Hello,

We rent class sets to schools and clubs, and we need a wooden two-wheel rover kit: a small tethered robot that pupils build, program and drive. It must drive both ways, turn on the spot and measure the distance to whatever is ahead. We need 5,000 a year.

Each kit is built and taken apart by about ten classes a year, with a cross-head screwdriver and fingers. It runs indoors on tables and hard floors, over table joints 1 mm high. Pupils lean on it, so allow for 20 N on the middle of its top. It should reach 0.25 m/s and find a wall from 5 cm to 3 m away.

To fit our trays it may be 170 mm long, 90 mm wide and 100 mm high, without the trailing leads. It may weigh 150 g with its own leads.

The controller stays on a breadboard on the table, with 2.54 mm sockets. It gives 3.3 V signals and a small 3.3 V supply, but has no power stage for motors. Our adapter gives 5 V and 2.5 A. The rover may take 6.6 W with both wheels held fast.

In later lessons it carries our controller base of 0.1 kg. This has a flat underside and four 4-40 screws on a 28.5 mm square, and must not rest on screw ends.

We understand that you work as educational kit makers usually do. You have a workshop for wood, sheet and printed parts, and assembly benches. Outside suppliers do moulding, machining, casting, metal forming, circuit boards and standard hardware.

Regards,
Class sets purchasing

---

**1. What the classroom asks of it**

With its base the rover weighs at most 0.22 kg on my estimate, or 2.2 N. The base sits 51.5 mm behind the axle and the tail support 106 mm behind it. The base therefore puts 0.98 × 51.5/106 = 0.48 N on the tail, and the rover's own weight brings that to about 0.7 N, also an estimate.

The hardest driving case is the tail meeting a 1 mm joint. The largest outside load is the 20 N hand.

**2. A ball at the tail, because the rover reverses and spins**

A swivelling castor wheel with 10 mm of trail would shift its contact point by 20 mm at each reversal and kick the tail sideways. An 11 mm steel ball in a plastic cup has no trail.

To climb 1 mm, the ball needs a push of √(5.5² − 4.5²)/4.5 = 0.70 times its load, about 0.5 N before cup friction. The cup's rear lip stays 2.9 mm above the floor.

**3. Drives that take a signal**

Plain gearmotors would need a power board that the controller lacks. I choose two 9 g continuous-rotation servos, each with its own bridge, gearbox and bearings.

- **Speed:** 110 rpm on 59 mm tyres gives π × 0.059 × 110/60 = 0.34 m/s unloaded.
- **Torque needed:** 0.5 N shared by two wheels of 29.5 mm radius is 0.007 N m each.
- **Torque available:** 0.13 N m at stall and about 0.039 N m lasting. The lasting torque alone pushes 2 × 0.039/0.0295 = 2.6 N, more than the rover's weight, so the tyres normally slip before the servos overload.
- **Power:** two stalled servos at 0.6 A, the controller at 0.1 A and the sensor at 0.025 A draw 1.33 A, or 6.6 W at 5 V.

**4. Two screws hold both servos**

Side brackets would need a screw through every servo flange. Instead the servos lie back to back on their sides between the deck and a clamp plate. Their cases stand 11 mm apart, which leaves a lane for two 4-40 screws on the centre line.

Two upright spacers close the ends of the cases. Their tabs rise through notches in the deck's edges, and their slots catch the servo flanges. The rear spacer's arch is higher, to pass the servo leads. Its tabs start 11.5 mm from the centre line, while the front notches start at 12.35 mm, so it cannot be fitted at the front.

At 0.1 N m each clamp screw pulls about 0.1/(0.2 × 0.00284) = 176 N. The plate is 50 × 23 mm. If the cases bear at their inner edges, its section through the screw holes sees 176 × 5.5/56 = 17 N/mm². Thin birch plywood bears roughly 60 N/mm² along its face grain but only about 10 across it, so the grain must run along the 50 mm.

**5. One plywood sheet for the frame**

The deck, spacers, clamp plate, cradle, caster blocks and base rings are all 4.5 mm birch plywood. Laser cutting suits 5,000 sets: the outlines need no tooling and nest on one sheet size. Sheets vary from 4.35 to 4.85 mm, so every notch that takes a sheet edge is 5.05 mm wide.

The deck is 149 × 55.5 mm. The 20 N hand bends it by about 530 N mm, which is 530/(55.5 × 4.5²/6) = 2.8 N/mm², or 3.0 in the thinnest sheet: a light load even across the grain. The clamp screws bend the deck the other way. Over the cases' 23.2 mm, less two 4 mm holes, that is 176 × 5.5/51 = 19 N/mm², so the deck's grain must run along its 55.5 mm. The thickness also holds 4 mm insert nuts, so repeated building wears brass threads and not wood.

**6. A sloping deck with a level sensor**

Under the tail sit two plywood blocks, two 2.4 mm ABS shims and the cup. The ball touches the floor 19.8 mm below the axle's level in the deck's frame, against the tyre's 29.5 mm, so the deck stands 5.3° nose-up. A level deck would need two more blocks and screws about 9 mm longer.

The sensor cannot share that slope, because its beam would rise 280 mm over 3 m. I use ultrasound, since a small infrared reflection sensor loses dark walls well short of that distance. Its two 16 mm cans sit in an upright cradle.

One O-ring holds the board:

- Its upper strand crosses the board's back and presses it against the cradle.
- Its lower strand lies between board and cradle, under the cans, and holds the board 1.45 mm off.
- Over the 15.9 mm between those two contacts this gives a forward lean of 5.2°, so the beam is level within about 0.1° as drawn, or 0.3° with caster blocks of the thickest sheet.

**7. Moulded parts where wood won't do**

- **Wheels:** ABS, 10,000 a year. Moulding forms the 21-tooth spline socket, the spokes and the tyre ridge together. The halves part at the middle plane, and the rim drafts at least 1° each way, except on the ridge's flat crest.
- **Tyres:** compression-moulded silicone, with a 46.9 mm bore stretched over a 48 mm rim.
- **Caster cup:** acetal, for low friction against steel. Its mouth is 10.73 mm, so the ball snaps in. Two mould slides form the outsides of the lips and withdraw first, leaving the lips free to spring off the core.
- **Caster shims:** ABS. A third plywood block would come within 0.3 mm of the pair, but the shims vary less in thickness.

**8. Bought parts and leads**

I buy the servos, ball, transducers, O-ring, connectors, soft feet, screws, nuts and inserts. The sensor board is a two-layer FR4 board, assembled and programmed before packing. It runs on 3.3 V, with trigger and echo on one wire.

The servo leads pass under the rear arch and up through an 11 mm deck hole. A three-way plug measures 8.0 mm across its corners, so it passes. The four-wire sensor lead leaves upwards, and a twist tie gathers it with the servo leads. Ten jumpers run to the breadboard.

The clamp and caster screw tips stand 2.6 and 1.9 mm above the deck. The soft feet are 3 mm high, so a flat base laid on them alone would clear the clamp screws by 0.4 mm, or by 0.1 mm where deck and clamp plate are both of the thinnest sheet. Screwing the base down would use that up: at 0.05 N m its four screws would press each foot with about 2 × 0.05/(0.2 × 0.00284) = 176 N, and rubber of this size gives 0.4 mm under roughly 50 N.

A plywood ring, 8 mm across and 4.5 mm high, is therefore glued round each base hole. The base rests on the four rings, 1.9 mm above the clamp screw tips, or 1.45 mm where all the plywood is of the thinnest sheet. Each ring takes the 88 N of its own screw on 42 mm², which is 2.1 N/mm². The soft feet stay 1.5 mm clear of the base.

**Making**

- Laser: deck, two spacers, clamp plate, cradle, two caster blocks, four base rings.
- Gluing: the base rings on the deck with wood glue, each centred by a 3 mm pin through its hole, before packing.
- Injection moulding: two wheels, two shims, caster cup.
- Compression moulding: two tyres.
- Board assembly: solder the chip and other small parts (not drawn), the header and the transducers, program the chip, try it on a flat target.

**Building and service**

1. Press the four insert nuts into the deck from above. The screws later draw their flanges down, and the nuts stay in for the next class.
2. Stack the blocks, shims and cup under the tail, drive the two screws and snap in the ball.
3. Push up the spacers, lay in the servos with their stop points already set, and feed the leads through.
4. Fit the clamp plate and tighten its screws evenly.
5. Set the cradle's tenon, slide in two nuts and screw from below.
6. Place the sensor from behind and hook on its O-ring.
7. Stick on the feet.
8. Stretch on the tyres, push on the wheels and fit their screws.
9. Plug in and tie the leads.

A servo comes out downwards once its lead is free and the clamp plate is off. The sensor comes out after unplugging it and unhooking the ring.

**Check against the brief**

| Target | Verdict |
|---|---|
| 170 × 90 × 100 mm | Met: about 150 × 80.5 mm, and about 86 mm high over the sensor lead |
| 150 g with leads | Met on estimate: 120 g |
| 0.25 m/s | Met on rating: 0.34 m/s free; loaded speed to be tested |
| Both ways, turning on the spot | Met by two independent drives and the ball |
| 1 mm joints | Torque is ample, 0.007 N m a wheel against 0.039 lasting; grip on dusty floors to be tested |
| Wall from 5 cm to 3 m | To be tested; I expect 4 to 350 cm, reading up to 4 cm long at the far end |
| 20 N on top | Deck met at 3.0 N/mm² against about 10, with the grain as in section 5; the servos' plain bearings to be tested |
| 5 V, 6.6 W with wheels held | Met on ratings: 6.1 W for the servos and sensor, 6.6 W with the controller, which isn't part of the rover. Stall current to be measured; above 0.64 A each, other servos are needed |
| 0.1 kg base, 28.5 mm square | Met for the four 3.2 mm holes, and for the screw ends: the base rests on four rings, at least 1.45 mm above the clamp screw tips (section 8). To be tested: whether the base's screws are long enough to pass ring and deck, up to 9.7 mm together, and still fill a nut, and how the leads pass a base that covers the cable hole |
| Ten rebuilds a year | To be tested: the wheel screws form their threads in plastic |
| Cross-head screwdriver and fingers | Met for the screws; finger force on the insert nuts and the ball to be tested |
| 2.54 mm sockets, 3.3 V signals | Met for the jumpers and the sensor; the servos' answer to 3.3 V pulses to be tested |
| 5,000 a year | Suits these processes; not costed |

**Trade-offs I accept**

- There are no encoders, so unequal servos make it drift.
- There is no stop button. A neutral pulse or pulling the plug stops it.
- If both servos reverse at full speed, the current reaches about 2.3 A for a moment. The breadboard rail needs 1000 µF, which the kit lacks and the buyer must be asked to fit, and a computer's 0.5 A port serves for programming only.
- Only 1.4 mm of wood remains outside each caster insert hole, so those inserts get a shallower knurl.
- The clamp screw heads press on the plywood with about 176/14 = 13 N/mm² and may mark it. This stays open: 8 mm washers, not in the model yet, would bring it to 176/42 = 4.2 N/mm².
- Without the base, a hard stop or a sudden start in reverse may lift the tail. Programs should ramp the speed up and down. Before release the balance and the steepest ramp must be worked out, and ballast added at the tail if ramping isn't enough.

design.py (build123d, millimetres) builds the pieces and their assembly, and ends with product, the parts list, where each made piece names the folder of its shop programs. Its other words: bodies: what moves as one, the first standing still; joins: how the copies of a body hold; joints: a tree, each at 0 in the pose drawn; couples: gears, screws, belts and cables; rolls: how it runs on the floor; cables: drawn only; order: each copy with the way it comes from, and how far; show: about six seconds of the product at work; along: threaded on before the wire is fixed; carries: the load of its use; yearly: how many are made in a year; spec: the ratings, loads, sizes and flows of such a product; drives: what moves each axis; tools: tool points with their payload. Part 1 of 2:

FILE: design.py
"""Two-wheel plywood rover kit: two servo-driven wheels, a ball caster and an ultrasonic range finder."""

import math

from build123d import *


# Chassis frame: origin amid the axle, x to the robot's left, y along the deck to the tail, z square to the deck.

# ---- plywood
PLY = 4.5  # sanded birch plywood
PLY_LEAST, PLY_MOST = 4.35, 4.85  # the thinnest sheet that is used, and the thickest that EN 315 lets pass
NOTCH_W = PLY_MOST + 0.2  # across the sheet that stands in a notch or mortise
PLAY = 0.3  # between two cut edges, or a cut edge and a servo
HOLE_4, HOLE_2 = 3.2, 2.5  # clearance for 4-40 and 2-56 UNC

# ---- servo, 9 g micro size; its z is the output's axis, from the bottom of the case
SERVO_L, SERVO_W, SERVO_H, SERVO_R, SERVO_WALL = 23.2, 12.2, 22.2, 0.8, 0.9
SERVO_END = 6.1  # from the output to the nearer end
SERVO_MID = SERVO_END - SERVO_L / 2
SERVO_X = 5.5  # from the centre line to the bottom of each case
LOW_SEAM, FLANGE_Z = 6, 16
FLANGE_L, FLANGE_T, FLANGE_HOLES, FLANGE_HOLE, FLANGE_SLIT = 32.3, 2.5, 27.8, 2, 1.1
COLLAR_D, DOME_D, COLLAR_TOP = 11.8, 5.8, 26.2
SPLINE_D, SPLINE_ROOT, SPLINE_TEETH, SPLINE_TOP = 4.8, 4.3, 21, 29.3  # the 21-tooth micro servo spline
LEAD_Z, LEAD_WIRE = 4.5, 1.1
CASE_SCREW_D, CASE_SCREW_L, CASE_SCREW_IN, CASE_SCREW_SUNK, POST_D = 1.2, 19, 1.4, 0.7, 2.1
STAGES = [(0.2, 9, 47), (0.25, 10, 38), (0.3, 8, 32), (0.4, 7, 23)]  # module, pinion, wheel: 261 to 1
GEAR_LEVELS = [(16.3, 17.3), (17.5, 18.6), (18.9, 20.7), (21.1, 24.9)]  # faces of each stage's wheel
PINION_OVER = (0.1, 0.35, 0.05)  # how far each compound gear's pinion runs on past the next wheel
SHIFT, ADDENDUM, BACKLASH = 0.4, 0.85, 0.03
PIN_D, PIN_PLAY = 1.2, 0.06
PIN_X = -STAGES[3][0] * (STAGES[3][1] + STAGES[3][2]) / 2
MOTOR_X = PIN_X - STAGES[0][0] * (STAGES[0][1] + STAGES[0][2]) / 2
MOTOR_D, MOTOR_FLATS, MOTOR_L, MOTOR_SHAFT, MOTOR_BOSS = 10, 8, 12, 1, 3.6
SHELF_Z = FLANGE_Z - 1  # underside of the middle case's shelf
TRIMMER_W, TRIMMER_H = 9, 4.5
DRIVER_T = 0.6  # the servo's own board
DRIVER_Z = SHELF_Z - MOTOR_L - DRIVER_T

# ---- deck
DECK_UNDER = SERVO_W / 2
DECK_TOP = DECK_UNDER + PLY
DECK_W, NOSE_Y, NOSE_R = 55.5, -36.5, 4
SHOULDER_Y, SHOULDER_R = 72, 8
TAIL_W, TAIL_ROOT_Y, TAIL_Y, TAIL_R = 19.5, 98.5, 112.5, 1
CABLE_HOLE_D, CABLE_HOLE_Y = 11, 21
BASE_HOLES, BASE_HOLES_Y = 28.5, 51.5  # square pattern for the controller base
BASE_RING_D = 8  # plywood rings round these holes hold the base above the feet and the screw tips
FOOT_D, FOOT_TOP_D, FOOT_H, FOOT_RIM, FOOT_YS = 10, 9, 3, 0.3, (9.5, 103)

# ---- servo spacers and clamp plate
FRONT_SPACER_Y, REAR_SPACER_Y = [SERVO_MID + s * (SERVO_L + NOTCH_W) / 2 for s in (-1, 1)]  # their middles
TAB_X, REAR_TAB_X, TAB_PROUD, TAB_R = 12.5, 11.5, 1.2, 2.5  # the rear spacer's longer tabs don't go into the front notches
FINGER_Z, FINGER_R = -1.6, 2.2
ARCH_Z, ARCH_X, ARCH_LEAN, ARCH_R = 1.8, 12.8, 1.2, 1.8
REAR_ARCH_Z = 3.1  # 1 mm over a servo lead 3.9 wide, with the spacer hanging on the flanges
CLAMP_W, CLAMP_L, CLAMP_R, CLAMP_SCREWS = 50, 23, 2, 9.5

# ---- sensor cradle; heights from the deck's top
CRADLE_Y, CRADLE_W, CRADLE_H, CRADLE_R = -33.3, 49, 27.5, 2.8
CAN_PITCH, CAN_Z, SEAT_D = 22.4, 20.3, 16.6
HORN_R, HORN_TIP_R, HUMP_R = 3.5, 2.2, 5.5
EAR_Z, NECK_H, NECK_L, EAR_H, EAR_SPAN, EAR_R = 17.8, 6.4, 2.7, 9.4, 59, 0.9
TENON_W, TENON_L, TENON_R = 4.7, 5.9, 1
T_PITCH, T_DEPTH, NUT_SLOT_Z, NUT_SLOT_W, NUT_SLOT_H = 14.6, 7.5, 2.7, 6.6, 2.7

# ---- sensor; the board's x runs along it from its middle, y up from the cans' axes, z out of its back
BOARD_L, BOARD_W, BOARD_T, BOARD_R, BOARD_TOP = 50, 25, 1.6, 2, 12.9
BOARD_HOLE_D, BOARD_HOLE = 2.4, (6.9, 10.7)
CAN_D, CAN_H, CAN_WALL, CAN_MOUTH, CAN_PINS, CAN_PIN_D, CAN_PIN_HOLE = 16, 12, 0.4, 13, 10, 0.8, 1
CAN_BASE_T, RESONATOR_Z = 2.5, 5
MESH_PITCH, MESH_WIRE, CONE_D = 0.75, 0.15, 7
HEADER_PITCH, HEADER_PIN, HEADER_PIN_HOLE = 2, 0.5, 0.8  # four-way 2.0 mm Grove socket
HEADER_W, HEADER_L, HEADER_H, HEADER_WALL, HEADER_Y = 10, 8, 5, 0.6, 6.5
PLUG_L, PLUG_WINDOW = 11, 4.9
HEADER_PIN_L = 6
PIN_TAIL = 1  # soldered ends on the board's back
CORD_D, CORD_BITE, STRAND_Y = 1.65, 0.1, 4  # O-ring of 37.82 x 1.78, stretched by a sixth; STRAND_Y: where its upper strand crosses the board's back
CORD_LIFT = CORD_D / 2 - CORD_BITE
STRAND_LANE = (EAR_Z + NECK_H / 2 - CAN_Z, STRAND_Y + 1.5)  # bare strip of the board's back, down to where the strand lies if it slips to the ears' necks
# The board rests on the cradle's horns and, below, on the ring's lower strand: it leans forward about as far as the deck stands nose-up.
LEAN = math.degrees(math.atan2(2 * CORD_LIFT, CRADLE_H - CAN_Z + CAN_D / 2 + CORD_LIFT))

# ---- caster
CASTER_Y, CASTER_HOLES, BLOCK_L = 106, 13.5, 13
SHIM_T, LUG_W, LUG_SPAN, LUG_R, LUG_T = 2.4, 5, 18.5, 1.5, 2
BALL_D, CUP_D, CUP_SLOT, LIP_R = 11, 13.6, 4.4, 2
BALL_PLAY, CUP_FLOOR, CUP_ROOT_R = 0.1, 1, 0.6
CUP_LIP, CUP_LEAD = 1.6, 0.4  # the mouth is 0.27 under the ball, which snaps in and out with about 25 N
SOCKET_Z = DECK_UNDER - 2 * PLY - 2 * SHIM_T
BALL_DROP = CUP_FLOOR + BALL_PLAY + BALL_D / 2
BALL_Z = SOCKET_Z - BALL_DROP

# ---- wheel and tyre; z is outward from the middle plane
TYRE_D, TYRE_W, TYRE_STRETCH = 59, 8, 0.55  # the tyre is moulded 2.3% under the rim, and drawn unstretched
TREAD_W, TREAD_RIBS, GROOVE_W, GROOVE_DEPTH, SHOULDER_DROP = 5.4, 160, 0.55, 0.5, 1.4
TRACK = 72.5
RIM_D, RIM_BORE = 48, 45.2
BEAD_W, BEAD_H = 2, 0.6  # ridge that keeps the tyre on
HUB_D, HUB_T, BOSS_D, HUB_HOLES, HUB_HOLE_D = 17.4, 3.2, 7.6, 12, 2.3
SPOKES, SPOKE_ROOT_W, SPOKE_TIP_W, SPOKE_EDGE, SPOKE_BLEND = 5, 5.4, 4.1, 0.4, 0.8
SPOKE_SLOT_W, SPOKE_SLOT_FROM, SPOKE_SLOT_TO = 1.7, 10.6, 21.4
PAD_W, PAD_T, PAD_H, PAD_R = 6.6, 4.8, 0.9, 1.4
HUB_SCREW_HOLE, SPLINE_PLAY = 2.2, 0.05
DRAFT = 1
SLOPE = math.tan(math.radians(DRAFT))
WHEEL_STEPS = (0, 9)  # spline teeth by which the left and the right wheel are turned

# ---- fasteners: thread, pitch, head diameter, head height. Clamp screws are tightened to 0.1 N m, the others to 0.05
UNC_4, UNC_2, M2 = (2.84, 0.635, 5.3, 1.7), (2.18, 0.454, 4.1, 1.3), (2, 0.4, 4.6, 1.4)
CRADLE_SCREW_L, CLAMP_SCREW_L, CASTER_SCREW_L, WHEEL_SCREW_L = 11.1, 23.8, 22.2, 7  # the tips on the deck stay lower than the soft feet
NUT_AF, NUT_T, NUT_TURN = 6.35, 2.4, -4  # 4-40 machine screw nuts, turned until their corners catch in the T-slots
CLAMP_FLANGE_D, CASTER_FLANGE_D, INSERT_FLANGE_T = 6, 4.7, 0.5
CLAMP_INSERT_HOLE, CASTER_INSERT_HOLE, INSERT_L, KNURL_TEETH = 4, 3.2, 4, 16
CLAMP_KNURL_BITE, CASTER_KNURL_BITE = 0.2, 0.15  # the tail is narrow beside its inserts

# ---- leads
SENSOR_WIRE, JUMPER_WIRE = 1.4, 1.3
LEAD_X = 2.4  # of each servo lead in the deck's hole
PITCH, HOUSING_GAP, HOUSING_L, POST, POST_L = 2.54, 0.04, 14, 0.64, 6  # 0.1 inch jumper housings and their square pins
WIRE_IN = HOUSING_L - POST_L
CONTACT_GRIP = 0.03  # by which a socket's contact is narrower than its pin
TAG_D, TAG_L, TAG_W, TAG_T, TAG_RINGS = 15.5, 24, 10, 5.5, (6.2, 4)
TIE_D, TIE_LOOP = 1.2, 4.3

# The caster stack is lower than the axle, so the deck stands nose-up.
AXLE_Z = TYRE_D / 2
TILT = math.degrees(math.asin((AXLE_Z - BALL_D / 2) / math.hypot(CASTER_Y, BALL_Z)) + math.atan2(BALL_Z, CASTER_Y))
CHASSIS = Pos(0, 0, AXLE_Z) * Rot(-TILT, 0, 0)

UP = (Align.CENTER, Align.CENTER, Align.MIN)
DOWN = (Align.CENTER, Align.CENTER, Align.MAX)
SIDES = (1, -1)  # left, right


def corners(sketch, *points):
    """The corners of a sketch that lie nearest to these points."""
    return [sketch.vertices().sort_by_distance((*p, 0))[0] for p in points]


def both(*points):
    """These points and their mirror images across the centre line."""
    return [(s * x, y) for x, y in points for s in SIDES]


def bent_path(points, radius):
    """Straight runs through these points in space, with an arc of this radius at each corner."""
    points, edges = [Vector(p) for p in points], []
    last = points[0]
    for before, corner, after in zip(points, points[1:], points[2:]):
        u, v = (before - corner).normalized(), (after - corner).normalized()
        half = math.radians(u.get_angle(v)) / 2
        start, end = corner + u * radius / math.tan(half), corner + v * radius / math.tan(half)
        middle = corner + (u + v).normalized() * (radius / math.sin(half) - radius)
        edges += [Edge.make_line(last, start), Edge.make_three_point_arc(start, middle, end)]
        last = end
    return Wire([*edges, Edge.make_line(last, points[-1])])


def polar(radius, angle):
    return radius * math.cos(angle), radius * math.sin(angle)


# ================================================================ plywood

CLAMP_HOLES = [(0, SERVO_MID + s * CLAMP_SCREWS / 2) for s in SIDES]
CASTER_HOLE_XS = [s * CASTER_HOLES / 2 for s in SIDES]
CRADLE_MID = CRADLE_Y + PLY / 2
BOARD_BACKSET = PLY / 2 * math.cos(math.radians(LEAN)) + (CRADLE_H - CAN_Z) * math.sin(math.radians(LEAN))  # from the middle of the seats to the board
BOARD_IN_CHASSIS = Pos(0, CRADLE_MID, DECK_TOP + CAN_Z) * Rot(LEAN, 0, 0) * Plane((0, BOARD_BACKSET, 0), (-1, 0, 0), (0, 1, 0)).location


def make_deck():
    half = [(DECK_W / 2, NOSE_Y), (DECK_W / 2, SHOULDER_Y), (TAIL_W / 2, TAIL_ROOT_Y), (TAIL_W / 2, TAIL_Y)]
    with BuildPart() as deck:
        with BuildSketch() as plan:
            Polygon(*half, *[(-x, y) for x, y in reversed(half)], align=None)
            fillet(corners(plan, *both(half[0])), NOSE_R)
            fillet(corners(plan, *both(half[1])), SHOULDER_R)
            fillet(corners(plan, *both(half[3])), TAIL_R)
            for y, tab_x in ((FRONT_SPACER_Y, TAB_X), (REAR_SPACER_Y, REAR_TAB_X)):  # notches for the spacers' tabs
                with Locations(*both((DECK_W / 2, y))):
                    Rectangle(DECK_W - 2 * tab_x + PLAY, NOTCH_W, mode=Mode.SUBTRACT)
            with Locations((0, CRADLE_MID)):
                Rectangle(TENON_W + PLAY, NOTCH_W, mode=Mode.SUBTRACT)
        extrude(amount=PLY)
        with Locations((0, CABLE_HOLE_Y)):
            Hole(CABLE_HOLE_D / 2)
        with Locations(*both((T_PITCH / 2, CRADLE_MID))):
            Hole(HOLE_4 / 2)
        with Locations((0, BASE_HOLES_Y)), GridLocations(BASE_HOLES, BASE_HOLES, 2, 2):
            Hole(HOLE_4 / 2)
        with Locations(*CLAMP_HOLES):
            Hole(CLAMP_INSERT_HOLE / 2)
        with Locations(*[(x, CASTER_Y) for x in CASTER_HOLE_XS]):
            Hole(CASTER_INSERT_HOLE / 2)
    return deck.part


def spacer_plate(arch_z, tab_x):
    """Stands across under the deck: two tabs go up through it, and two slots catch the servos' flanges."""
    top, slot_x = DECK_TOP + TAB_PROUD, SERVO_X + FLANGE_Z + FLANGE_T / 2
    half = [(ARCH_X, arch_z), (ARCH_X + ARCH_LEAN, FINGER_Z), (DECK_W / 2, FINGER_Z), (DECK_W / 2, top), (tab_x, top), (tab_x, DECK_UNDER)]
    with BuildPart() as spacer:
        with BuildSketch() as face:
            Polygon(*half, *[(-x, y) for x, y in reversed(half)], align=None)
            fillet(corners(face, *both(half[0], half[1])), ARCH_R)
            fillet(corners(face, *both(half[2])), FINGER_R)
            fillet(corners(face, *both(half[3], half[4])), TAB_R)
            with Locations(*both((slot_x, 0))):
                Rectangle(FLANGE_T + PLAY, SERVO_W + PLAY, mode=Mode.SUBTRACT)
            fillet(corners(face, *both(*[(slot_x + s * (FLANGE_T + PLAY) / 2, FINGER_Z) for s in SIDES])), EAR_R)
        extrude(amount=PLY)
    return spacer.part


def make_servo_spacer():
    return spacer_plate(ARCH_Z, TAB_X)


def make_rear_spacer():
    """Its higher arch passes the servos' leads."""
    return spacer_plate(REAR_ARCH_Z, REAR_TAB_X)


def make_clamp_plate():
    with BuildPart() as plate:
        with BuildSketch():
            RectangleRounded(CLAMP_W, CLAMP_L, CLAMP_R)
        extrude(amount=PLY)
        with GridLocations(0, CLAMP_SCREWS, 1, 2):
            Hole(HOLE_4 / 2)
    return plate.part


def make_sensor_cradle():
    """Two open seats for the cans, an ear on each side for the O-ring, a tenon and two T-slots below."""
    edge, neck_end = CRADLE_W / 2, CRADLE_W / 2 + NECK_L
    with BuildPart() as cradle:
        with BuildSketch() as face:
            Rectangle(CRADLE_W, CRADLE_H, align=(Align.CENTER, Align.MIN))
            with Locations(*both((CAN_PITCH / 2, CAN_Z))):
                Circle(SEAT_D / 2, mode=Mode.SUBTRACT)
            hump_z = CAN_Z - math.sqrt((SEAT_D / 2 + HUMP_R) ** 2 - (CAN_PITCH / 2) ** 2)
            Polygon((0, hump_z), (CAN_PITCH / 2, CAN_Z), (CAN_PITCH / 2, CRADLE_H), (-CAN_PITCH / 2, CRADLE_H), (-CAN_PITCH / 2, CAN_Z), align=None, mode=Mode.SUBTRACT)
            with Locations((0, hump_z)):
                Circle(HUMP_R)
            fillet(corners(face, *both((CAN_PITCH / 2 + SEAT_D / 4, CRADLE_H))), HORN_TIP_R)
            fillet(corners(face, *both((edge, CRADLE_H))), HORN_R)
            fillet(corners(face, *both((edge, 0))), CRADLE_R)
            with Locations(*both(((edge + neck_end) / 2, EAR_Z))):
                Rectangle(NECK_L, NECK_H)
            with Locations(*both(((neck_end + EAR_SPAN / 2) / 2, EAR_Z))):
                RectangleRounded(EAR_SPAN / 2 - neck_end, EAR_H, EAR_R)
            fillet(corners(face, *both(*[(x, EAR_Z + s * NECK_H / 2) for x in (edge, neck_end) for s in SIDES])), EAR_R / 2)
            Rectangle(TENON_W, TENON_L, align=(Align.CENTER, Align.MAX))
            fillet(corners(face, *both((TENON_W / 2, -TENON_L))), TENON_R)
            with Locations(*both((T_PITCH / 2, 0))):
                Rectangle(HOLE_4, 2 * T_DEPTH, mode=Mode.SUBTRACT)
                with Locations((0, NUT_SLOT_Z + NUT_SLOT_H / 2)):
                    Rectangle(NUT_SLOT_W, NUT_SLOT_H, mode=Mode.SUBTRACT)
        extrude(amount=PLY)
    return cradle.part


def make_caster_block():
    with BuildPart() as block:
        with BuildSketch():
            RectangleRounded(TAIL_W, BLOCK_L, TAIL_R)
        extrude(amount=PLY)
        with GridLocations(CASTER_HOLES, 0, 2, 1):
            Hole(HOLE_4 / 2)
    return block.part


def make_base_ring():
    with BuildPart() as ring:
        with BuildSketch():
            Circle(BASE_RING_D / 2)
        extrude(amount=PLY)
        Hole(HOLE_4 / 2)
    return ring.part


# ================================================================ caster


def caster_plan():
    with BuildSketch() as plan:
        Circle(CUP_D / 2)
        RectangleRounded(LUG_SPAN, LUG_W, LUG_R)
        with GridLocations(CASTER_HOLES, 0, 2, 1):
            Circle(HOLE_2 / 2, mode=Mode.SUBTRACT)
    return plan.sketch


def make_caster_shim():
    with BuildPart() as shim:
        extrude(caster_plan(), amount=SHIM_T)
    return shim.part


def make_caster_socket():
    """Two thin lips reach past the ball's middle and spring from the flange; the slot between them passes the screw heads. The ball bears in a dimple of the flange."""
    seat = BALL_D / 2 + BALL_PLAY
    lip_r, lip_z = math.sqrt(seat**2 - CUP_LIP**2), -BALL_DROP - CUP_LIP
    mouth_z = lip_z - CUP_LEAD
    depth = -LUG_T - mouth_z
    corner = (CUP_SLOT / 2 + SLOPE * depth, mouth_z)
    dimple, root = (math.sqrt(seat**2 - (BALL_DROP - LUG_T) ** 2), -LUG_T), (seat - SLOPE * (BALL_DROP - LUG_T), -LUG_T)
    with BuildPart() as socket:
        with Locations((0, 0, -LUG_T)):
            Cone(CUP_D / 2 - SLOPE * depth, CUP_D / 2, depth, align=DOWN)
        with BuildSketch(Plane.YZ) as lips:
            Polygon((CUP_SLOT / 2, -LUG_T), corner, (CUP_D, mouth_z), (CUP_D, -LUG_T), align=None)
            fillet(corners(lips, corner), LIP_R)
            mirror(about=Plane.YZ)
        extrude(amount=CUP_D, both=True, mode=Mode.INTERSECT)
        extrude(caster_plan(), amount=-LUG_T)
        with BuildSketch(Plane.XZ) as room:
            with BuildLine():
                RadiusArc((0, -CUP_FLOOR), dimple, seat)
                Polyline(dimple, root, (seat, -BALL_DROP))
                RadiusArc((seat, -BALL_DROP), (lip_r, lip_z), seat)
                Polyline((lip_r, lip_z), (lip_r + CUP_LEAD / 2, mouth_z), (0, mouth_z), (0, -CUP_FLOOR))
            make_face()
            fillet(corners(room, root), CUP_ROOT_R)
        revolve(axis=Axis.Z, mode=Mode.SUBTRACT)
    return socket.part


def make_ball():
    with BuildPart() as ball:
        Sphere(BALL_D / 2)
    return ball.part


# ================================================================ wheel

SPLINE_SEAT = SERVO_X + SPLINE_TOP - TRACK / 2  # where the spline's end stops in the hub


def spline_section(play=0.0):
    step = math.pi / SPLINE_TEETH
    with BuildSketch() as section:
        Polygon(*[polar((SPLINE_ROOT if k % 2 else SPLINE_D) / 2 + play, k * step) for k in range(2 * SPLINE_TEETH)], align=None)
    return section.sketch


def spoke_pad():
    """By which a spoke along x meets the rim."""
    with BuildPart() as pad:
        with BuildSketch(Plane.YZ.offset(RIM_BORE / 2 - PAD_H)):
            RectangleRounded(PAD_W, PAD_T, PAD_R)
        extrude(amount=PAD_H + 0.3)
        fillet(pad.edges().group_by(Axis.X)[0], SPOKE_EDGE)
    return pad.part


def spider():
    """The hub's disc and the slotted spokes that blend into it, drafted both ways from the middle plane."""
    root, tip = HUB_D / 2 - 1, RIM_BORE / 2 + 0.3
    with BuildPart() as star:
        with BuildSketch() as plan:
            Circle(HUB_D / 2)
            with PolarLocations(0, SPOKES, start_angle=-90):
                Polygon((root, -SPOKE_ROOT_W / 2), (tip, -SPOKE_TIP_W / 2), (tip, SPOKE_TIP_W / 2), (root, SPOKE_ROOT_W / 2), align=None)
            fillet([v for v in plan.vertices() if math.hypot(v.X, v.Y) < HUB_D], SPOKE_BLEND)
        extrude(amount=HUB_T / 2, taper=2 * DRAFT)
        with BuildSketch():
            with PolarLocations((SPOKE_SLOT_FROM + SPOKE_SLOT_TO) / 2, SPOKES, start_angle=-90):
                SlotOverall(SPOKE_SLOT_TO - SPOKE_SLOT_FROM, SPOKE_SLOT_W)
        extrude(amount=HUB_T, taper=-2 * DRAFT, mode=Mode.SUBTRACT)
        fillet([e for e in star.edges().group_by(Axis.Z)[-1] if math.hypot(e.center().X, e.center().Y) < RIM_BORE / 2], SPOKE_EDGE)
        mirror(about=Plane.XY)
    return star.part


def make_wheel():
    half, lean = TYRE_W / 2, SLOPE * TYRE_W / 2
    rim = [(RIM_BORE / 2 + lean, half), (RIM_D / 2 - lean, half), (RIM_D / 2, BEAD_W / 2), (RIM_D / 2 + BEAD_H, BEAD_W / 2 - BEAD_H / 2)]
    spokes, pad = spider(), spoke_pad()
    with BuildPart() as wheel:
        with BuildSketch(Plane.XZ):
            Polygon((RIM_BORE / 2, 0), *[(r, -z) for r, z in rim], *reversed(rim), align=None)
            Polygon((0, -half), (BOSS_D / 2 - lean, -half), (BOSS_D / 2, -HUB_T / 2), (0, -HUB_T / 2), align=None)
        revolve(axis=Axis.Z)
        add(spokes)
        with PolarLocations(0, SPOKES, start_angle=-90):
            add(pad)
        with GridLocations(HUB_HOLES, 0, 2, 1):
            Hole(HUB_HOLE_D / 2)
        Hole(HUB_SCREW_HOLE / 2)
        with BuildSketch(Plane.XY.offset(SPLINE_SEAT)):  # socket for the 21-tooth 4.8 mm servo spline
            add(spline_section(SPLINE_PLAY))
        extrude(amount=-TYRE_W, mode=Mode.SUBTRACT)
        with Locations((0, 0, -half)):  # lead-in
            Cone(SPLINE_D / 2 + 0.2, SPLINE_ROOT / 2 - 0.1, 0.55, align=UP, mode=Mode.SUBTRACT)
    return wheel.part


def make_tyre():
    bore, crown = RIM_D / 2 - TYRE_STRETCH, TYRE_D / 2
    half = [(bore + BEAD_H, BEAD_W / 2 - BEAD_H / 2), (bore, BEAD_W / 2), (bore, TYRE_W / 2 - 0.2), (crown - SHOULDER_DROP, TYRE_W / 2), (crown, TREAD_W / 2)]
    with BuildPart() as tyre:
        with BuildSketch(Plane.XZ) as section:
            Polygon(*[(r, -z) for r, z in half], *reversed(half), align=None)
            fillet(corners(section, *[(crown - SHOULDER_DROP, s * TYRE_W / 2) for s in SIDES]), SHOULDER_DROP)
        revolve(axis=Axis.Z)
        with PolarLocations(crown, TREAD_RIBS, start_angle=180 / TREAD_RIBS):
            Box(2 * GROOVE_DEPTH, GROOVE_W, TYRE_W, mode=Mode.SUBTRACT)
    return tyre.part


# ================================================================ servo

CASE_SCREW_AT = [(SERVO_MID + i * (SERVO_L / 2 - CASE_SCREW_IN), j * (SERVO_W / 2 - CASE_SCREW_IN)) for i in SIDES for j in SIDES]
PIN_FROM, PIN_TO = SHELF_Z - 1, COLLAR_TOP - 0.4
TRIMMER_SHAFT_TO = GEAR_LEVELS[3][0] + 2.4
OUTPUT_PILOT, OUTPUT_PILOT_L = 1.6, 4.8  # for the wheel screw


def case_plan():
    with BuildSketch() as plan:
        with Locations((SERVO_MID, 0)):
            RectangleRounded(SERVO_L, SERVO_W, SERVO_R)
    return plan.sketch


def case_room():
    with BuildSketch() as room:
        with Locations((SERVO_MID, 0)):
            Rectangle(SERVO_L - 2 * SERVO_WALL, SERVO_W - 2 * SERVO_WALL)
        with Locations(*CASE_SCREW_AT):
            Circle(POST_D / 2, mode=Mode.SUBTRACT)
    return room.sketch


def make_servo_bottom():
    with BuildPart() as cover:
        extrude(case_plan(), amount=LOW_SEAM)
        chamfer(cover.edges().group_by(Axis.Z)[0] + cover.edges().group_by(Axis.Z)[-1], 0.15)
        with BuildSketch(Plane.XY.offset(SERVO_WALL)):
            add(case_room())
        extrude(amount=LOW_SEAM, mode=Mode.SUBTRACT)
        with Locations(*CASE_SCREW_AT):
            Hole(CASE_SCREW_D / 2 + 0.05)
            Cylinder(POST_D / 2, CASE_SCREW_SUNK, align=UP, mode=Mode.SUBTRACT)
        with Locations((SERVO_END, 0, LEAD_Z - LEAD_WIRE)):  # notch for the lead
            Box(3 * SERVO_WALL, 3 * LEAD_WIRE + 0.4, LOW_SEAM, align=UP, mode=Mode.SUBTRACT)
    return cover.part


def make_servo_case():
    with BuildPart() as case:
        with BuildSketch(Plane.XY.offset(LOW_SEAM)):
            add(case_plan())
        extrude(amount=FLANGE_Z - LOW_SEAM)
        extrude(case_room(), amount=SHELF_Z, mode=Mode.SUBTRACT)
        with Locations((PIN_X, 0, SHELF_Z)):
            Cylinder(POST_D / 2, 2, align=DOWN)
        with Locations((PIN_X, 0, PIN_FROM)):
            Cylinder(PIN_D / 2, SERVO_H, align=UP, mode=Mode.SUBTRACT)
        with Locations((MOTOR_X, 0)):
            Hole(MOTOR_BOSS / 2)
        Hole(PIN_D / 2)
        with Locations(*CASE_SCREW_AT):
            Hole(CASE_SCREW_D / 2 + 0.05)
    return case.part


def make_servo_top():
    with BuildPart() as cover:
        with BuildSketch(Plane.XY.offset(FLANGE_Z)):
            add(case_plan())
        extrude(amount=SERVO_H - FLANGE_Z)
        with BuildSketch(Plane.XY.offset(FLANGE_Z)):
            with Locations((SERVO_MID, 0)):
                RectangleRounded(FLANGE_L, SERVO_W, SERVO_R)
                with GridLocations(FLANGE_HOLES, 0, 2, 1):
                    Circle(FLANGE_HOLE / 2, mode=Mode.SUBTRACT)
                with GridLocations(FLANGE_L, 0, 2, 1):
                    Rectangle(FLANGE_L - FLANGE_HOLES, FLANGE_SLIT, mode=Mode.SUBTRACT)
        extrude(amount=FLANGE_T)
        with BuildSketch(Plane.XY.offset(SERVO_H)):
            Circle(COLLAR_D / 2)
            with Locations((PIN_X / 2, 0)):
                SlotCenterToCenter(-PIN_X, DOME_D)
        extrude(amount=COLLAR_TOP - SERVO_H)
        extrude(case_room(), amount=SERVO_H - SERVO_WALL, mode=Mode.SUBTRACT)
        with BuildSketch(Plane.XY.offset(FLANGE_Z)):
            Circle(COLLAR_D / 2 - SERVO_WALL)
            with Locations((PIN_X / 2, 0)):
                SlotCenterToCenter(-PIN_X, DOME_D - 2 * SERVO_WALL + 0.2)
        extrude(amount=GEAR_LEVELS[3][1] + 0.1 - FLANGE_Z, mode=Mode.SUBTRACT)
        Hole((SPLINE_D + PIN_PLAY) / 2)  # the output's plain bearing
        with Locations((PIN_X, 0, PIN_TO)):
            Cylinder(PIN_D / 2, 2, align=DOWN, mode=Mode.SUBTRACT)
        with Locations(*CASE_SCREW_AT):
            Cylinder(CASE_SCREW_D / 2, SERVO_H - SERVO_WALL, align=UP, mode=Mode.SUBTRACT)
    return cover.part


def gear_section(module, teeth, shift, turn=0.0):
    """Involute teeth of 20 degrees; the first tooth points along x, or turn degrees from it."""
    pressure, pitch = math.radians(20), module * teeth / 2
    base, root, tip = pitch * math.cos(pressure), pitch + module * (shift - 1.15), pitch + module * (shift + ADDENDUM)
    start = max(base, root + 0.02)

    def half_angle(radius):
        roll = math.acos(min(base / radius, 1))
        return (math.pi / 2 + 2 * shift * math.tan(pressure) - BACKLASH / module) / teeth + math.tan(pressure) - pressure - math.tan(roll) + roll

    def flank(k, side):
        middle = math.radians(turn) + 2 * math.pi * k / teeth
        return [polar(r, middle + side * half_angle(max(r, start))) for r in (root, start, (start + tip) / 2, tip)]

    edges = []
    for k in range(teeth):
        rising, falling, following = flank(k, -1), flank(k, 1), flank(k + 1, -1)
        edges += [Edge.make_three_point_arc(*rising[1:]), Edge.make_three_point_arc(*falling[1:])]
        edges += [Edge.make_line(*ends) for ends in (rising[:2], (rising[3], falling[3]), falling[:2], (falling[0], following[0]))]
    return Face(Wire(edges))


def make_servo_gear(stage):
    """The wheel of this stage with the pinion of the next; the middle gear runs on the output's axis."""
    (module, _, wheel), (next_module, pinion, _) = STAGES[stage], STAGES[stage + 1]
    low, high = GEAR_LEVELS[stage]
    half_pitch = 180 * (stage == 1)
    foot = FLANGE_Z + 0.05 if stage < 2 else GEAR_LEVELS[1][1] + 0.15
    big, small = gear_section(module, wheel, -SHIFT, half_pitch / wheel), gear_section(next_module, pinion, SHIFT, half_pitch / pinion)
    with BuildPart() as gear:
        extrude(Pos(0, 0, low) * big, amount=high - low, dir=(0, 0, 1))
        extrude(Pos(0, 0, high) * small, amount=GEAR_LEVELS[stage + 1][1] + PINION_OVER[stage] - high, dir=(0, 0, 1))
        with Locations((0, 0, foot)):
            Cylinder(PIN_D / 2 + 0.4, low - foot, align=UP)
        Hole((PIN_D + PIN_PLAY) / 2)
    return gear.part


def make_servo_output():
    module, _, teeth = STAGES[3]
    low, high = GEAR_LEVELS[3]
    toothed = gear_section(module, teeth, -SHIFT)
    with BuildPart() as output:
        extrude(Pos(0, 0, low) * toothed, amount=high - low, dir=(0, 0, 1))
        with Locations((0, 0, high)):
            Cylinder(SPLINE_D / 2, COLLAR_TOP + 0.1 - high, align=UP)
        with BuildSketch(Plane.XY.offset(SPLINE_TOP)):
            add(spline_section())
        extrude(amount=COLLAR_TOP - SPLINE_TOP)
        with Locations((0, 0, SPLINE_TOP)):
            Cylinder(OUTPUT_PILOT / 2, OUTPUT_PILOT_L, align=DOWN, mode=Mode.SUBTRACT)
        Cylinder((PIN_D + PIN_PLAY) / 2, TRIMMER_SHAFT_TO + 0.2, align=UP, mode=Mode.SUBTRACT)
    return output.part


def make_servo_pin():
    with BuildPart() as pin:
        with Locations((0, 0, PIN_FROM)):
            Cylinder(PIN_D / 2, PIN_TO - PIN_FROM, align=UP)
    return pin.part


def make_servo_motor():
    with BuildPart() as motor:
        with BuildSketch(Plane.XY.offset(SHELF_Z)):
            Circle(MOTOR_D / 2)
            Rectangle(MOTOR_FLATS, MOTOR_D, mode=Mode.INTERSECT)
        extrude(amount=-MOTOR_L)
        with Locations((0, 0, SHELF_Z)):
            Cylinder(MOTOR_BOSS / 2, 0.9, align=UP)
        with Locations((0, 0, SHELF_Z - 0.6)):
            Cylinder(MOTOR_FLATS / 2 - 0.5, MOTOR_L - 2, align=DOWN, mode=Mode.SUBTRACT)
        with Locations((0, 0, SHELF_Z - MOTOR_L + 0.4)):
            Cylinder((MOTOR_SHAFT + PIN_PLAY) / 2, 2 * MOTOR_L, align=UP, mode=Mode.SUBTRACT)
    return motor.part


def make_servo_rotor():
    """Shaft, three-pole armature and commutator."""
    foot, radius = SHELF_Z - MOTOR_L + 0.5, MOTOR_FLATS / 2 - 0.7
    with BuildPart() as rotor:
        with BuildSketch(Plane.XY.offset(foot + 3)):
            Circle(radius)
            with PolarLocations(radius, 3):
                Rectangle(radius, 0.8, mode=Mode.SUBTRACT)
        extrude(amount=MOTOR_L - 4.5)
        with Locations((0, 0, foot + 1.1)):
            Cylinder(MOTOR_SHAFT, 1.9, align=UP)
        with Locations((0, 0, foot)):
            Cylinder(MOTOR_SHAFT / 2, GEAR_LEVELS[0][1] + 0.4 - foot, align=UP)
    return rotor.part


def make_servo_pinion():
    module, teeth, _ = STAGES[0]
    low, high = GEAR_LEVELS[0]
    toothed = gear_section(module, teeth, SHIFT)
    with BuildPart() as pinion:
        extrude(Pos(0, 0, low - 0.2) * toothed, amount=high - low + 0.6, dir=(0, 0, 1))
        with Locations((0, 0, high)):
            Hole(MOTOR_SHAFT / 2)
    return pinion.part


def make_servo_trimmer():
    """Sets the stop point; its shaft is the pin on which the middle gear and the output turn."""
    with BuildPart() as trimmer:
        with BuildSketch(Plane.XY.offset(SHELF_Z)) as plan:
            Rectangle(TRIMMER_W, TRIMMER_W)
            chamfer(plan.vertices(), 2)
        extrude(amount=-TRIMMER_H)
        with Locations((0, 0, SHELF_Z)):
            Cylinder(PIN_D / 2, TRIMMER_SHAFT_TO - SHELF_Z, align=UP)
        with Locations((-TRIMMER_W / 2 + 1, 0, DRIVER_Z + DRIVER_T)), GridLocations(0, 2, 1, 3):
            Box(0.4, 0.8, SHELF_Z - TRIMMER_H - DRIVER_Z - DRIVER_T, align=UP)
    return trimmer.part


def make_servo_board():
    """Pulse decoder and H-bridge, soldered to the motor's end."""
    with BuildPart() as board:
        with BuildSketch(Plane.XY.offset(DRIVER_Z)) as plan:
            with Locations((SERVO_MID - 1, 0)):
                Rectangle(SERVO_L - 4.5, SERVO_W - 3)
            chamfer(plan.vertices(), 1.8)
        extrude(amount=DRIVER_T)
        with Locations((-3, 0, DRIVER_Z)):
            Box(5, 4, 1.3, align=DOWN)
        with Locations((-9, 0, DRIVER_Z)), GridLocations(2.5, 3, 2, 2):
            Box(1.6, 0.8, 0.6, align=DOWN)
    return board.part


def make_case_screw():
    with BuildPart() as screw:
        Cylinder(CASE_SCREW_D / 2, CASE_SCREW_L, align=DOWN)
        Cylinder(POST_D / 2 - 0.05, CASE_SCREW_SUNK, align=UP)
        with Locations((0, 0, CASE_SCREW_SUNK)), PolarLocations(0, 2, angular_range=180):
            Box(1.3, 0.3, 0.8, mode=Mode.SUBTRACT)
    return screw.part


# ================================================================ sensor

CAN_PIN_AT = [(s * CAN_PITCH / 2 + k * CAN_PINS / 2, 0) for s in SIDES for k in SIDES]
HEADER_XS = [(k - 1.5) * HEADER_PITCH for k in range(4)]


def make_sensor_board():
    with BuildPart() as board:
        with BuildSketch():
            with Locations((0, BOARD_TOP - BOARD_W / 2)):
                RectangleRounded(BOARD_L, BOARD_W, BOARD_R)
        extrude(amount=BOARD_T)
        with Locations(BOARD_HOLE):
            Hole(BOARD_HOLE_D / 2)
        with Locations(*CAN_PIN_AT):
            Hole(CAN_PIN_HOLE / 2)
        with Locations(*[(x, HEADER_Y) for x in HEADER_XS]):
            Hole(HEADER_PIN_HOLE / 2)
    return board.part


def make_transducer_can():
    with BuildPart() as can:
        Cylinder(CAN_D / 2, CAN_H, align=UP)
        fillet(can.edges().sort_by(Axis.Z)[-1], CAN_WALL)
        Cylinder(CAN_D / 2 - CAN_WALL, CAN_H - CAN_WALL, align=UP, mode=Mode.SUBTRACT)
        Hole(CAN_MOUTH / 2)
    return can.part


def make_transducer_base():
    """Black base and liner with the two pins, and the soft post that carries the resonator."""
    with BuildPart() as base:
        Cylinder(CAN_D / 2 - CAN_WALL, CAN_H - CAN_WALL - MESH_WIRE, align=UP)
        with Locations((0, 0, CAN_BASE_T)):
            Cylinder(CAN_MOUTH / 2 + 0.3, CAN_H, align=UP, mode=Mode.SUBTRACT)
            Cylinder(CONE_D / 2 - 0.5, RESONATOR_Z - CAN_BASE_T, align=UP)
        with GridLocations(CAN_PINS, 0, 2, 1):
            Cylinder(CAN_PIN_D / 2, BOARD_T + PIN_TAIL, align=DOWN)
    return base.part


def make_transducer_cone():
    """Piezo disc on its diaphragm, and the cone that it drives."""
    z = RESONATOR_Z
    with BuildPart() as cone:
        with BuildSketch(Plane.XZ):
            Polygon((0, z), (CONE_D / 2, z), (CONE_D / 2, z + 0.6), (0.8, z + 0.6), (CONE_D / 2, z + 2.4), (CONE_D / 2, z + 2.7), (0, z + 1), align=None)
        revolve(axis=Axis.Z)
    return cone.part


def make_transducer_mesh():
    count, gap = int(CAN_MOUTH / MESH_PITCH) + 1, MESH_PITCH - MESH_WIRE
    openings = [p * Wire.make_rect(gap, gap) for p in GridLocations(MESH_PITCH, MESH_PITCH, count, count) if p.position.length < CAN_MOUTH / 2]
    gauze = Pos(0, 0, CAN_H - CAN_WALL) * Face(Wire.make_circle(CAN_D / 2 - CAN_WALL), openings)
    with BuildPart() as mesh:
        extrude(gauze, amount=MESH_WIRE, dir=(0, 0, -1), clean=False)
    return mesh.part


def make_sensor_header():
    """Lies on the board (z = 0) with its mouth toward +y and its pins at y = 0."""
    along = (Align.CENTER, Align.MIN, Align.MIN)
    with BuildPart() as header:
        Box(HEADER_W, HEADER_L, HEADER_H, align=along)
        with Locations((0, 2 * HEADER_WALL, HEADER_WALL)):
            Box(HEADER_W - 2 * HEADER_WALL, HEADER_L, HEADER_H - 2 * HEADER_WALL, align=along, mode=Mode.SUBTRACT)
        with Locations((0, HEADER_L - 3.4, HEADER_H / 2)):
            Box(PLUG_WINDOW, HEADER_L, HEADER_H, align=along, mode=Mode.SUBTRACT)
        with BuildSketch(Plane.YZ):  # latch ramp
            Polygon((2.8, HEADER_H), (4.5, HEADER_H), (3.3, HEADER_H + 0.9), (2.8, HEADER_H + 0.9), align=None)
        extrude(amount=2, both=True)
        with Locations(*[(x, 0, 0) for x in HEADER_XS]):
            with Locations((0, 0, HEADER_H / 2)):
                Box(1.1, 1.2, HEADER_H, align=UP, mode=Mode.SUBTRACT)
            with Locations((0, 0, -BOARD_T - PIN_TAIL)):
                Box(HEADER_PIN, HEADER_PIN, BOARD_T + PIN_TAIL + HEADER_H / 2, align=UP)
            with Locations((0, HEADER_PIN_L / 2, HEADER_H / 2)):
                Box(HEADER_PIN, HEADER_PIN_L, HEADER_PIN)
    return header.part


def make_sensor_plug():
    """In the header's coordinates."""
    width, height, start = HEADER_W - 2 * HEADER_WALL - 0.1, HEADER_H - 2 * HEADER_WALL - 0.1, 2 * HEADER_WALL
    with BuildPart() as plug:
        with Locations((0, start + PLUG_L / 2, HEADER_H / 2)):
            Box(width, PLUG_L, height)
        with Locations((0, start + PLUG_L - 0.3, HEADER_H / 2 - 0.3)):
            Box(width + 1, 0.6, height - 0.6)
        with Locations((0, start + PLUG_L - 2.3, HEADER_H / 2 + height / 2)), GridLocations(3.2, 0, 2, 1):
            Box(1, 4.6, HEADER_WALL, align=UP)
        chamfer(plug.edges().filter_by(Axis.X).group_by(Axis.Z)[-1].group_by(Axis.Y)[0], HEADER_WALL - 0.1)  # the ribs' lead-in
        with Locations(*[(x, start, HEADER_H / 2) for x in HEADER_XS]):
            Box(HEADER_PIN - CONTACT_GRIP, 2 * HEADER_PIN_L, HEADER_PIN - CONTACT_GRIP, mode=Mode.SUBTRACT)
            with Locations((0, PLUG_L, 0)):
                Box(SENSOR_WIRE + 0.1, 2 * (start + PLUG_L - HEADER_PIN_L), SENSOR_WIRE + 0.6, mode=Mode.SUBTRACT)
    return plug.part


def make_o_ring():
    """As stretched: round the front of both ears, with the upper strand across the board's back and the lower one before the board, under the cans."""
    low = (BOARD_IN_CHASSIS * Pos(0, -CAN_D / 2 - CORD_LIFT, -CORD_LIFT)).position
    high = (BOARD_IN_CHASSIS * Pos(0, STRAND_Y, BOARD_T + CORD_LIFT)).position
    x, front = BOARD_L / 2 + CORD_LIFT + CORD_BITE, CRADLE_Y - CORD_LIFT
    under, over = [DECK_TOP + EAR_Z + s * (NECK_H / 2 + CORD_LIFT / 2) for s in (-1, 1)]
    half = [(CRADLE_W / 2 + CORD_LIFT + CORD_BITE, low.Y, low.Z), (x, front, under), (x, front, over), (x, high.Y, high.Z)]
    path = bent_path([low, *half, *[(-a, b, c) for a, b, c in reversed(half)], low], 0.7 * CORD_D)
    with BuildPart() as ring:
        with BuildSketch(Plane(low, z_dir=(1, 0, 0))):
            Circle(CORD_D / 2)
        sweep(path=path)
    return ring.part


# ================================================================ fasteners and feet


def pan_screw(size, length, collar=0.0):
    """Cross-recessed; the origin is under the head. With a collar, the dome stands on a flat rim."""
    d, pitch, head_d, head_h = size
    dome_r = head_d / 2 - collar
    with BuildPart() as screw:
        with BuildSketch(Plane.XZ):
            with BuildLine():
                Polyline((0, head_h), (0, -length), (d / 2 - pitch / 2, -length), (d / 2, pitch / 2 - length), (d / 2, 0), (head_d / 2, 0), (head_d / 2, 0.35 * head_h))
                if collar:
                    Line((head_d / 2, 0.35 * head_h), (dome_r, 0.35 * head_h))
                RadiusArc((dome_r, 0.35 * head_h), (dome_r / 2, head_h), -0.8 * dome_r)
                Line((dome_r / 2, head_h), (0, head_h))
            make_face()
        revolve(axis=Axis.Z)
        for wing in (Plane.XZ, Plane.YZ):
            with BuildSketch(wing):
                Polygon((-d / 2, head_h), (-d / 6, 0.2 * head_h), (d / 6, 0.2 * head_h), (d / 2, head_h), align=None)
            extrude(amount=d / 9, both=True, mode=Mode.SUBTRACT)
    return screw.part


def make_cradle_screw():
    return pan_screw(UNC_4, CRADLE_SCREW_L)


def make_clamp_screw():
    return pan_screw(UNC_4, CLAMP_SCREW_L)


def make_caster_screw():
    return pan_screw(UNC_2, CASTER_SCREW_L)


def make_wheel_screw():
    return pan_screw(M2, WHEEL_SCREW_L, collar=0.6)

def make_nut():
    with BuildPart() as nut:
        Cylinder(NUT_AF / math.sqrt(3) + 0.01, NUT_T, align=UP)
        chamfer(nut.edges().filter_by(GeomType.CIRCLE), 0.25, 0.4)
        with BuildSketch():
            RegularPolygon(NUT_AF / 2, 6, major_radius=False, rotation=30)
        extrude(amount=NUT_T, mode=Mode.INTERSECT)
        Hole(UNC_4[0] / 2)
    return nut.part


def flanged_insert(size, hole, bite, flange_d):
    """Pressed into the deck from above; its knurl keeps it from turning, and the screw from below draws its flange down."""
    root, step = hole / 2 - 0.05, math.pi / KNURL_TEETH
    with BuildPart() as insert:
        Cylinder(root, INSERT_L, align=DOWN)
        chamfer(insert.edges().sort_by(Axis.Z)[0], 0.3)
        with BuildSketch():
            Polygon(*[polar(root - 0.02 if k % 2 else hole / 2 + bite, k * step) for k in range(2 * KNURL_TEETH)], align=None)
        extrude(amount=1 - INSERT_L)
        Cylinder(flange_d / 2, INSERT_FLANGE_T, align=UP)
        Hole(size[0] / 2)
    return insert.part


def make_clamp_insert():
    return flanged_insert(UNC_4, CLAMP_INSERT_HOLE, CLAMP_KNURL_BITE, CLAMP_FLANGE_D)


def make_caster_insert():
    return flanged_insert(UNC_2, CASTER_INSERT_HOLE, CASTER_KNURL_BITE, CASTER_FLANGE_D)


def make_soft_foot():
    with BuildPart() as foot:
        Cone(FOOT_D / 2 - FOOT_RIM, FOOT_TOP_D / 2, FOOT_H, align=UP)
        fillet(foot.edges().sort_by(Axis.Z)[-1], 1)
        Cylinder(FOOT_D / 2, FOOT_RIM, align=UP)
    return foot.part


# ================================================================ lead ends, tag and tie


def socket_housing(ways):
    """The mouth is at z = 0, and the wires leave toward -z."""
    with BuildPart() as housing:
        Box(ways * PITCH - HOUSING_GAP, PITCH - HOUSING_GAP, HOUSING_L, align=DOWN)
        chamfer(housing.edges().group_by(Axis.Z)[-1], 0.2)
        with GridLocations(PITCH, 0, ways, 1):
            Box(POST - CONTACT_GRIP, POST - CONTACT_GRIP, POST_L + 0.5, align=DOWN, mode=Mode.SUBTRACT)
            with Locations((0, 0, -HOUSING_L)):
                Box(1.6, 1.6, WIRE_IN, align=UP, mode=Mode.SUBTRACT)
            with Locations((0, PITCH / 2, -HOUSING_L / 2)):  # window of the contact's latch
                Box(1.4, 0.8, 2.5, mode=Mode.SUBTRACT)
    return housing.part


def make_servo_plug():
    return socket_housing(3)


def make_jumper_housing():
    return socket_housing(1)


def make_jumper_pin():
    with BuildPart() as pin:
        Box(POST, POST, 2 * POST_L)
        chamfer(pin.edges().group_by(Axis.Z)[-1], 0.2)
    return pin.part


def make_cable_tag():
    """Moulded round the sensor lead's four wires, which run along x."""
    with BuildPart() as tag:
        with BuildSketch():
            Circle(TAG_D / 2)
            RectangleRounded(TAG_L, TAG_W, 1)
        extrude(amount=TAG_T / 2, both=True)
        fillet(tag.edges().group_by(Axis.Z)[0] + tag.edges().group_by(Axis.Z)[-1], 0.5)
        for s in SIDES:
            with BuildSketch(Plane.XY.offset(s * TAG_T / 2)):
                for radius in TAG_RINGS:
                    Circle(radius)
                    Circle(radius - 1, mode=Mode.SUBTRACT)
            extrude(amount=-s * 0.6, mode=Mode.SUBTRACT)
        with BuildSketch():
            with GridLocations(TAG_L / 2 - 2.8, 0, 3, 1):
                SlotOverall(4.5, 1.2, rotation=90)
        extrude(amount=TAG_T, both=True, mode=Mode.SUBTRACT)
        with BuildSketch(Plane.YZ):
            SlotOverall(4 * SENSOR_WIRE + 0.2, SENSOR_WIRE + 0.2)
        extrude(amount=TAG_L, both=True, mode=Mode.SUBTRACT)
    return tag.part


def make_twist_tie():
    """Round the leads, whose middle is the origin: a short end, the loop with its twist on top, and the long end."""
    twist = []
    for k in range(9):
        x, z = polar(TIE_LOOP + 0.9 - 0.9 * math.cos(k * math.pi / 2), math.radians(70 + 9.5 * k))
        twist.append((x, -1.3 * math.sin(k * math.pi / 2), z))
    points = [(-2, 11, -8.3), (-2.6, 7.5, -7.2), (-3, 3.8, -5.6), (-1.5, 1.6, -4.4), (1.5, 0.8, -4.1), (3.6, 0.5, -2.4), (TIE_LOOP, 0.3, 0.3), (3.5, 0, 2.6), *twist,
              (-TIE_LOOP, -0.3, 0), (-3.3, -0.6, -2.9), (-2.2, 0.2, -5.6), (-4.5, 2.6, -7), (-7.5, 8, -8.3), (-10.5, 12.5, -11.5), (-14.5, 18, -14.3), (-18.8, 23.8, -17.6)]
    with BuildPart() as tie:
        with BuildLine() as path:
            Spline(*points)
        with BuildSketch(Plane(points[0], z_dir=path.line % 0)):
            Circle(TIE_D / 2)
        sweep(path=path.line)
    return tie.part


# ================================================================ places


def on_chassis(origin, x_dir=(1, 0, 0), z_dir=(0, 0, 1)):
    return CHASSIS * Plane(origin, x_dir, z_dir).location


def world(place, point=(0, 0, 0)):
    return [round(v, 3) for v in (place * Pos(*point)).position]


FORWARD, DOWNWARD = (0, -1, 0), (0, 0, -1)
SERVOS = [on_chassis((s * SERVO_X, 0, 0), (0, 1, 0), (s, 0, 0)) for s in SIDES]
WHEELS = [servo * Pos(0, 0, TRACK / 2 - SERVO_X) * Rot(0, 0, steps * 360 / SPLINE_TEETH) for servo, steps in zip(SERVOS, WHEEL_STEPS)]
BOARD = CHASSIS * BOARD_IN_CHASSIS
BOARD_FRONT = BOARD * Rot(0, 180, 0)
CANS = [BOARD_FRONT * Pos(s * CAN_PITCH / 2, 0) for s in SIDES]
HEADER = BOARD_FRONT * Pos(0, HEADER_Y)
BALL_AT = on_chassis((0, CASTER_Y, BALL_Z))


def heading(origin, along, across):
    """A place in the room whose z runs along a lead, and whose x lies across it."""
    along = Vector(along).normalized()
    return Plane(origin, Vector(across) - along * Vector(across).dot(along), along).location


def on_floor(place):
    """Lifts a servo plug with its three jumpers until their lowest corner lies on the floor."""
    half = (PITCH - HOUSING_GAP) / 2
    return Pos(0, 0, -min(world(place, (i * (PITCH + half), j * half, k * HOUSING_L))[2] for i in SIDES for j in SIDES for k in SIDES)) * place


TURNED = Rot(180, 0, 0)
TIE_AT = Pos(0, 34, 53.2)
TAG_RUN = heading((1.3, 59.5, 49.8), (4, 27, -5), (-0.83, 0, 0.55))
TAG_AT = TAG_RUN * Plane((0, 0, 0), (0, 0, 1), (0, 1, 0)).location
SERVO_SOCKETS = [on_floor(heading((53, 143, 0), (1, 0, 0), (0, 0.6, 0.8))), on_floor(heading((49, 157.5, 0), (1, -0.03, -0.37), (-0.4, 0.85, -0.25)))]
SERVO_JUMPERS = [[socket * Pos(k * PITCH, 0) * TURNED for k in (-1, 0, 1)] for socket in SERVO_SOCKETS]
SENSOR_JOINT = heading((29, 110, 36.3), (1, 0.25, -0.06), (0, 0.25, 1))
SENSOR_ENDS = [SENSOR_JOINT * Pos(i * PITCH / 2, j * PITCH / 2) for i, j in ((-1, 1), (-1, -1), (1, 1), (1, -1))]  # signal, spare, supply, ground
PIN_ENDS = [*SERVO_JUMPERS[0], *SERVO_JUMPERS[1], *SENSOR_ENDS]

if __name__ == "__main__":
    block, shim, wheel, tyre = make_caster_block(), make_caster_shim(), make_wheel(), make_tyre()
    bottom, case, top, case_screw = make_servo_bottom(), make_servo_case(), make_servo_top(), make_case_screw()
    motor, rotor, pinion, pin = make_servo_motor(), make_servo_rotor(), make_servo_pinion(), make_servo_pin()
    first, second, third, output = make_servo_gear(0), make_servo_gear(1), make_servo_gear(2), make_servo_output()
    trimmer, servo_board = make_servo_trimmer(), make_servo_board()
    can, base, cone, mesh = make_transducer_can(), make_transducer_base(), make_transducer_cone(), make_transducer_mesh()
    cradle_screw, clamp_screw, caster_screw, wheel_screw = make_cradle_screw(), make_clamp_screw(), make_caster_screw(), make_wheel_screw()
    nut, clamp_insert, caster_insert, foot = make_nut(), make_clamp_insert(), make_caster_insert(), make_soft_foot()
    base_ring = make_base_ring()
    servo_plug, housing, jumper_pin = make_servo_plug(), make_jumper_housing(), make_jumper_pin()
    assembly = Compound(children=[
        on_chassis((0, 0, DECK_UNDER)) * make_deck(),  # Deck-1
        on_chassis((0, FRONT_SPACER_Y + PLY / 2, 0), z_dir=FORWARD) * make_servo_spacer(),  # Servo spacer-1
        on_chassis((0, REAR_SPACER_Y + PLY / 2, 0), z_dir=FORWARD) * make_rear_spacer(),  # Rear spacer-1
        on_chassis((0, SERVO_MID, -DECK_UNDER - PLY)) * make_clamp_plate(),  # Clamp plate-1
        *[on_chassis((x, y, -DECK_UNDER - PLY), z_dir=DOWNWARD) * clamp_screw for x, y in CLAMP_HOLES],  # Clamp screw
        *[on_chassis((x, y, DECK_TOP)) * clamp_insert for x, y in CLAMP_HOLES],  # Clamp insert
        *[on_chassis((0, y, DECK_TOP)) * foot for y in FOOT_YS],  # Soft foot
        *[on_chassis((i * BASE_HOLES / 2, BASE_HOLES_Y + j * BASE_HOLES / 2, DECK_TOP)) * base_ring for i in SIDES for j in SIDES],  # Base ring
        on_chassis((0, CRADLE_Y + PLY, DECK_TOP), z_dir=FORWARD) * make_sensor_cradle(),  # Sensor cradle-1
        *[on_chassis((s * T_PITCH / 2, CRADLE_MID, DECK_UNDER), z_dir=DOWNWARD) * cradle_screw for s in SIDES],  # Cradle screw
        *[on_chassis((s * T_PITCH / 2, CRADLE_MID, DECK_TOP + NUT_SLOT_Z)) * Rot(0, 0, NUT_TURN) * nut for s in SIDES],  # Cradle nut
        *[on_chassis((0, CASTER_Y, DECK_UNDER - k * PLY)) * block for k in (1, 2)],  # Caster block
        *[on_chassis((0, CASTER_Y, SOCKET_Z + k * SHIM_T)) * shim for k in (1, 0)],  # Caster shim
        on_chassis((0, CASTER_Y, SOCKET_Z)) * make_caster_socket(),  # Caster socket-1
        BALL_AT * make_ball(),  # Caster ball-1
        *[on_chassis((x, CASTER_Y, SOCKET_Z - LUG_T), z_dir=DOWNWARD) * caster_screw for x in CASTER_HOLE_XS],  # Caster screw
        *[on_chassis((x, CASTER_Y, DECK_TOP)) * caster_insert for x in CASTER_HOLE_XS],  # Caster insert
        *[place * wheel for place in WHEELS],  # Wheel
        *[place * tyre for place in WHEELS],  # Tyre
        *[place * Pos(0, 0, HUB_T / 2) * wheel_screw for place in WHEELS],  # Wheel screw
        *[servo * case for servo in SERVOS],  # Servo case
        *[servo * top for servo in SERVOS],  # Servo top cover
        *[servo * bottom for servo in SERVOS],  # Servo bottom cover
        *[servo * Pos(x, y, CASE_SCREW_SUNK) * Rot(180, 0, 0) * case_screw for servo in SERVOS for x, y in CASE_SCREW_AT],  # Servo case screw
        *[servo * Pos(MOTOR_X, 0) * motor for servo in SERVOS],  # Servo motor
        *[servo * Pos(MOTOR_X, 0) * rotor for servo in SERVOS],  # Servo rotor
        *[servo * Pos(MOTOR_X, 0) * pinion for servo in SERVOS],  # Servo pinion
        *[servo * Pos(PIN_X, 0) * pin for servo in SERVOS],  # Servo gear pin
        *[servo * Pos(PIN_X, 0) * first for servo in SERVOS],  # Servo first gear
        *[servo * second for servo in SERVOS],  # Servo second gear
        *[servo * Pos(PIN_X, 0) * third for servo in SERVOS],  # Servo third gear
        *[servo * output for servo in SERVOS],  # Servo output
        *[servo * trimmer for servo in SERVOS],  # Servo trimmer
        *[servo * servo_board for servo in SERVOS],  # Servo board
        BOARD * make_sensor_board(),  # Sensor board-1
        *[place * can for place in CANS],  # Transducer can
        *[place * base for place in CANS],  # Transducer base
        *[place * cone for place in CANS],  # Transducer cone
        *[place * Rot(0, 0, s * 30) * mesh for place, s in zip(CANS, SIDES)],  # Transducer mesh
        HEADER * make_sensor_header(),  # Sensor header-1
        HEADER * make_sensor_plug(),  # Sensor plug-1
        CHASSIS * make_o_ring(),  # O-ring-1
        TAG_AT * make_cable_tag(),  # Cable tag-1
        TIE_AT * make_twist_tie(),  # Twist tie-1
        *[place * servo_plug for place in SERVO_SOCKETS],  # Servo lead plug
        *[place * TURNED * housing for place in SENSOR_ENDS],  # Jumper socket
        *[place * housing for place in PIN_ENDS],  # Jumper plug
        *[place * jumper_pin for place in PIN_ENDS],  # Jumper pin
    ])


# ================================================================ wiring


def stop(place, point=(0, 0, 0), way=(0, 0, 1)):
    """A point of a wire with its direction, both given in that place's coordinates."""
    at = (place * Pos(*point)).position
    return at, (place * Pos(Vector(point) + Vector(way))).position - at


def into(housing, x=0.0):
    """A wire's last two stops: before the housing's back, and at its crimp."""
    return [stop(housing, (x, 0, -HOUSING_L - 0.5)), stop(housing, (x, 0, WIRE_IN - HOUSING_L))]


def out_of(housing):
    return [(at, -way) for at, way in reversed(into(housing))]
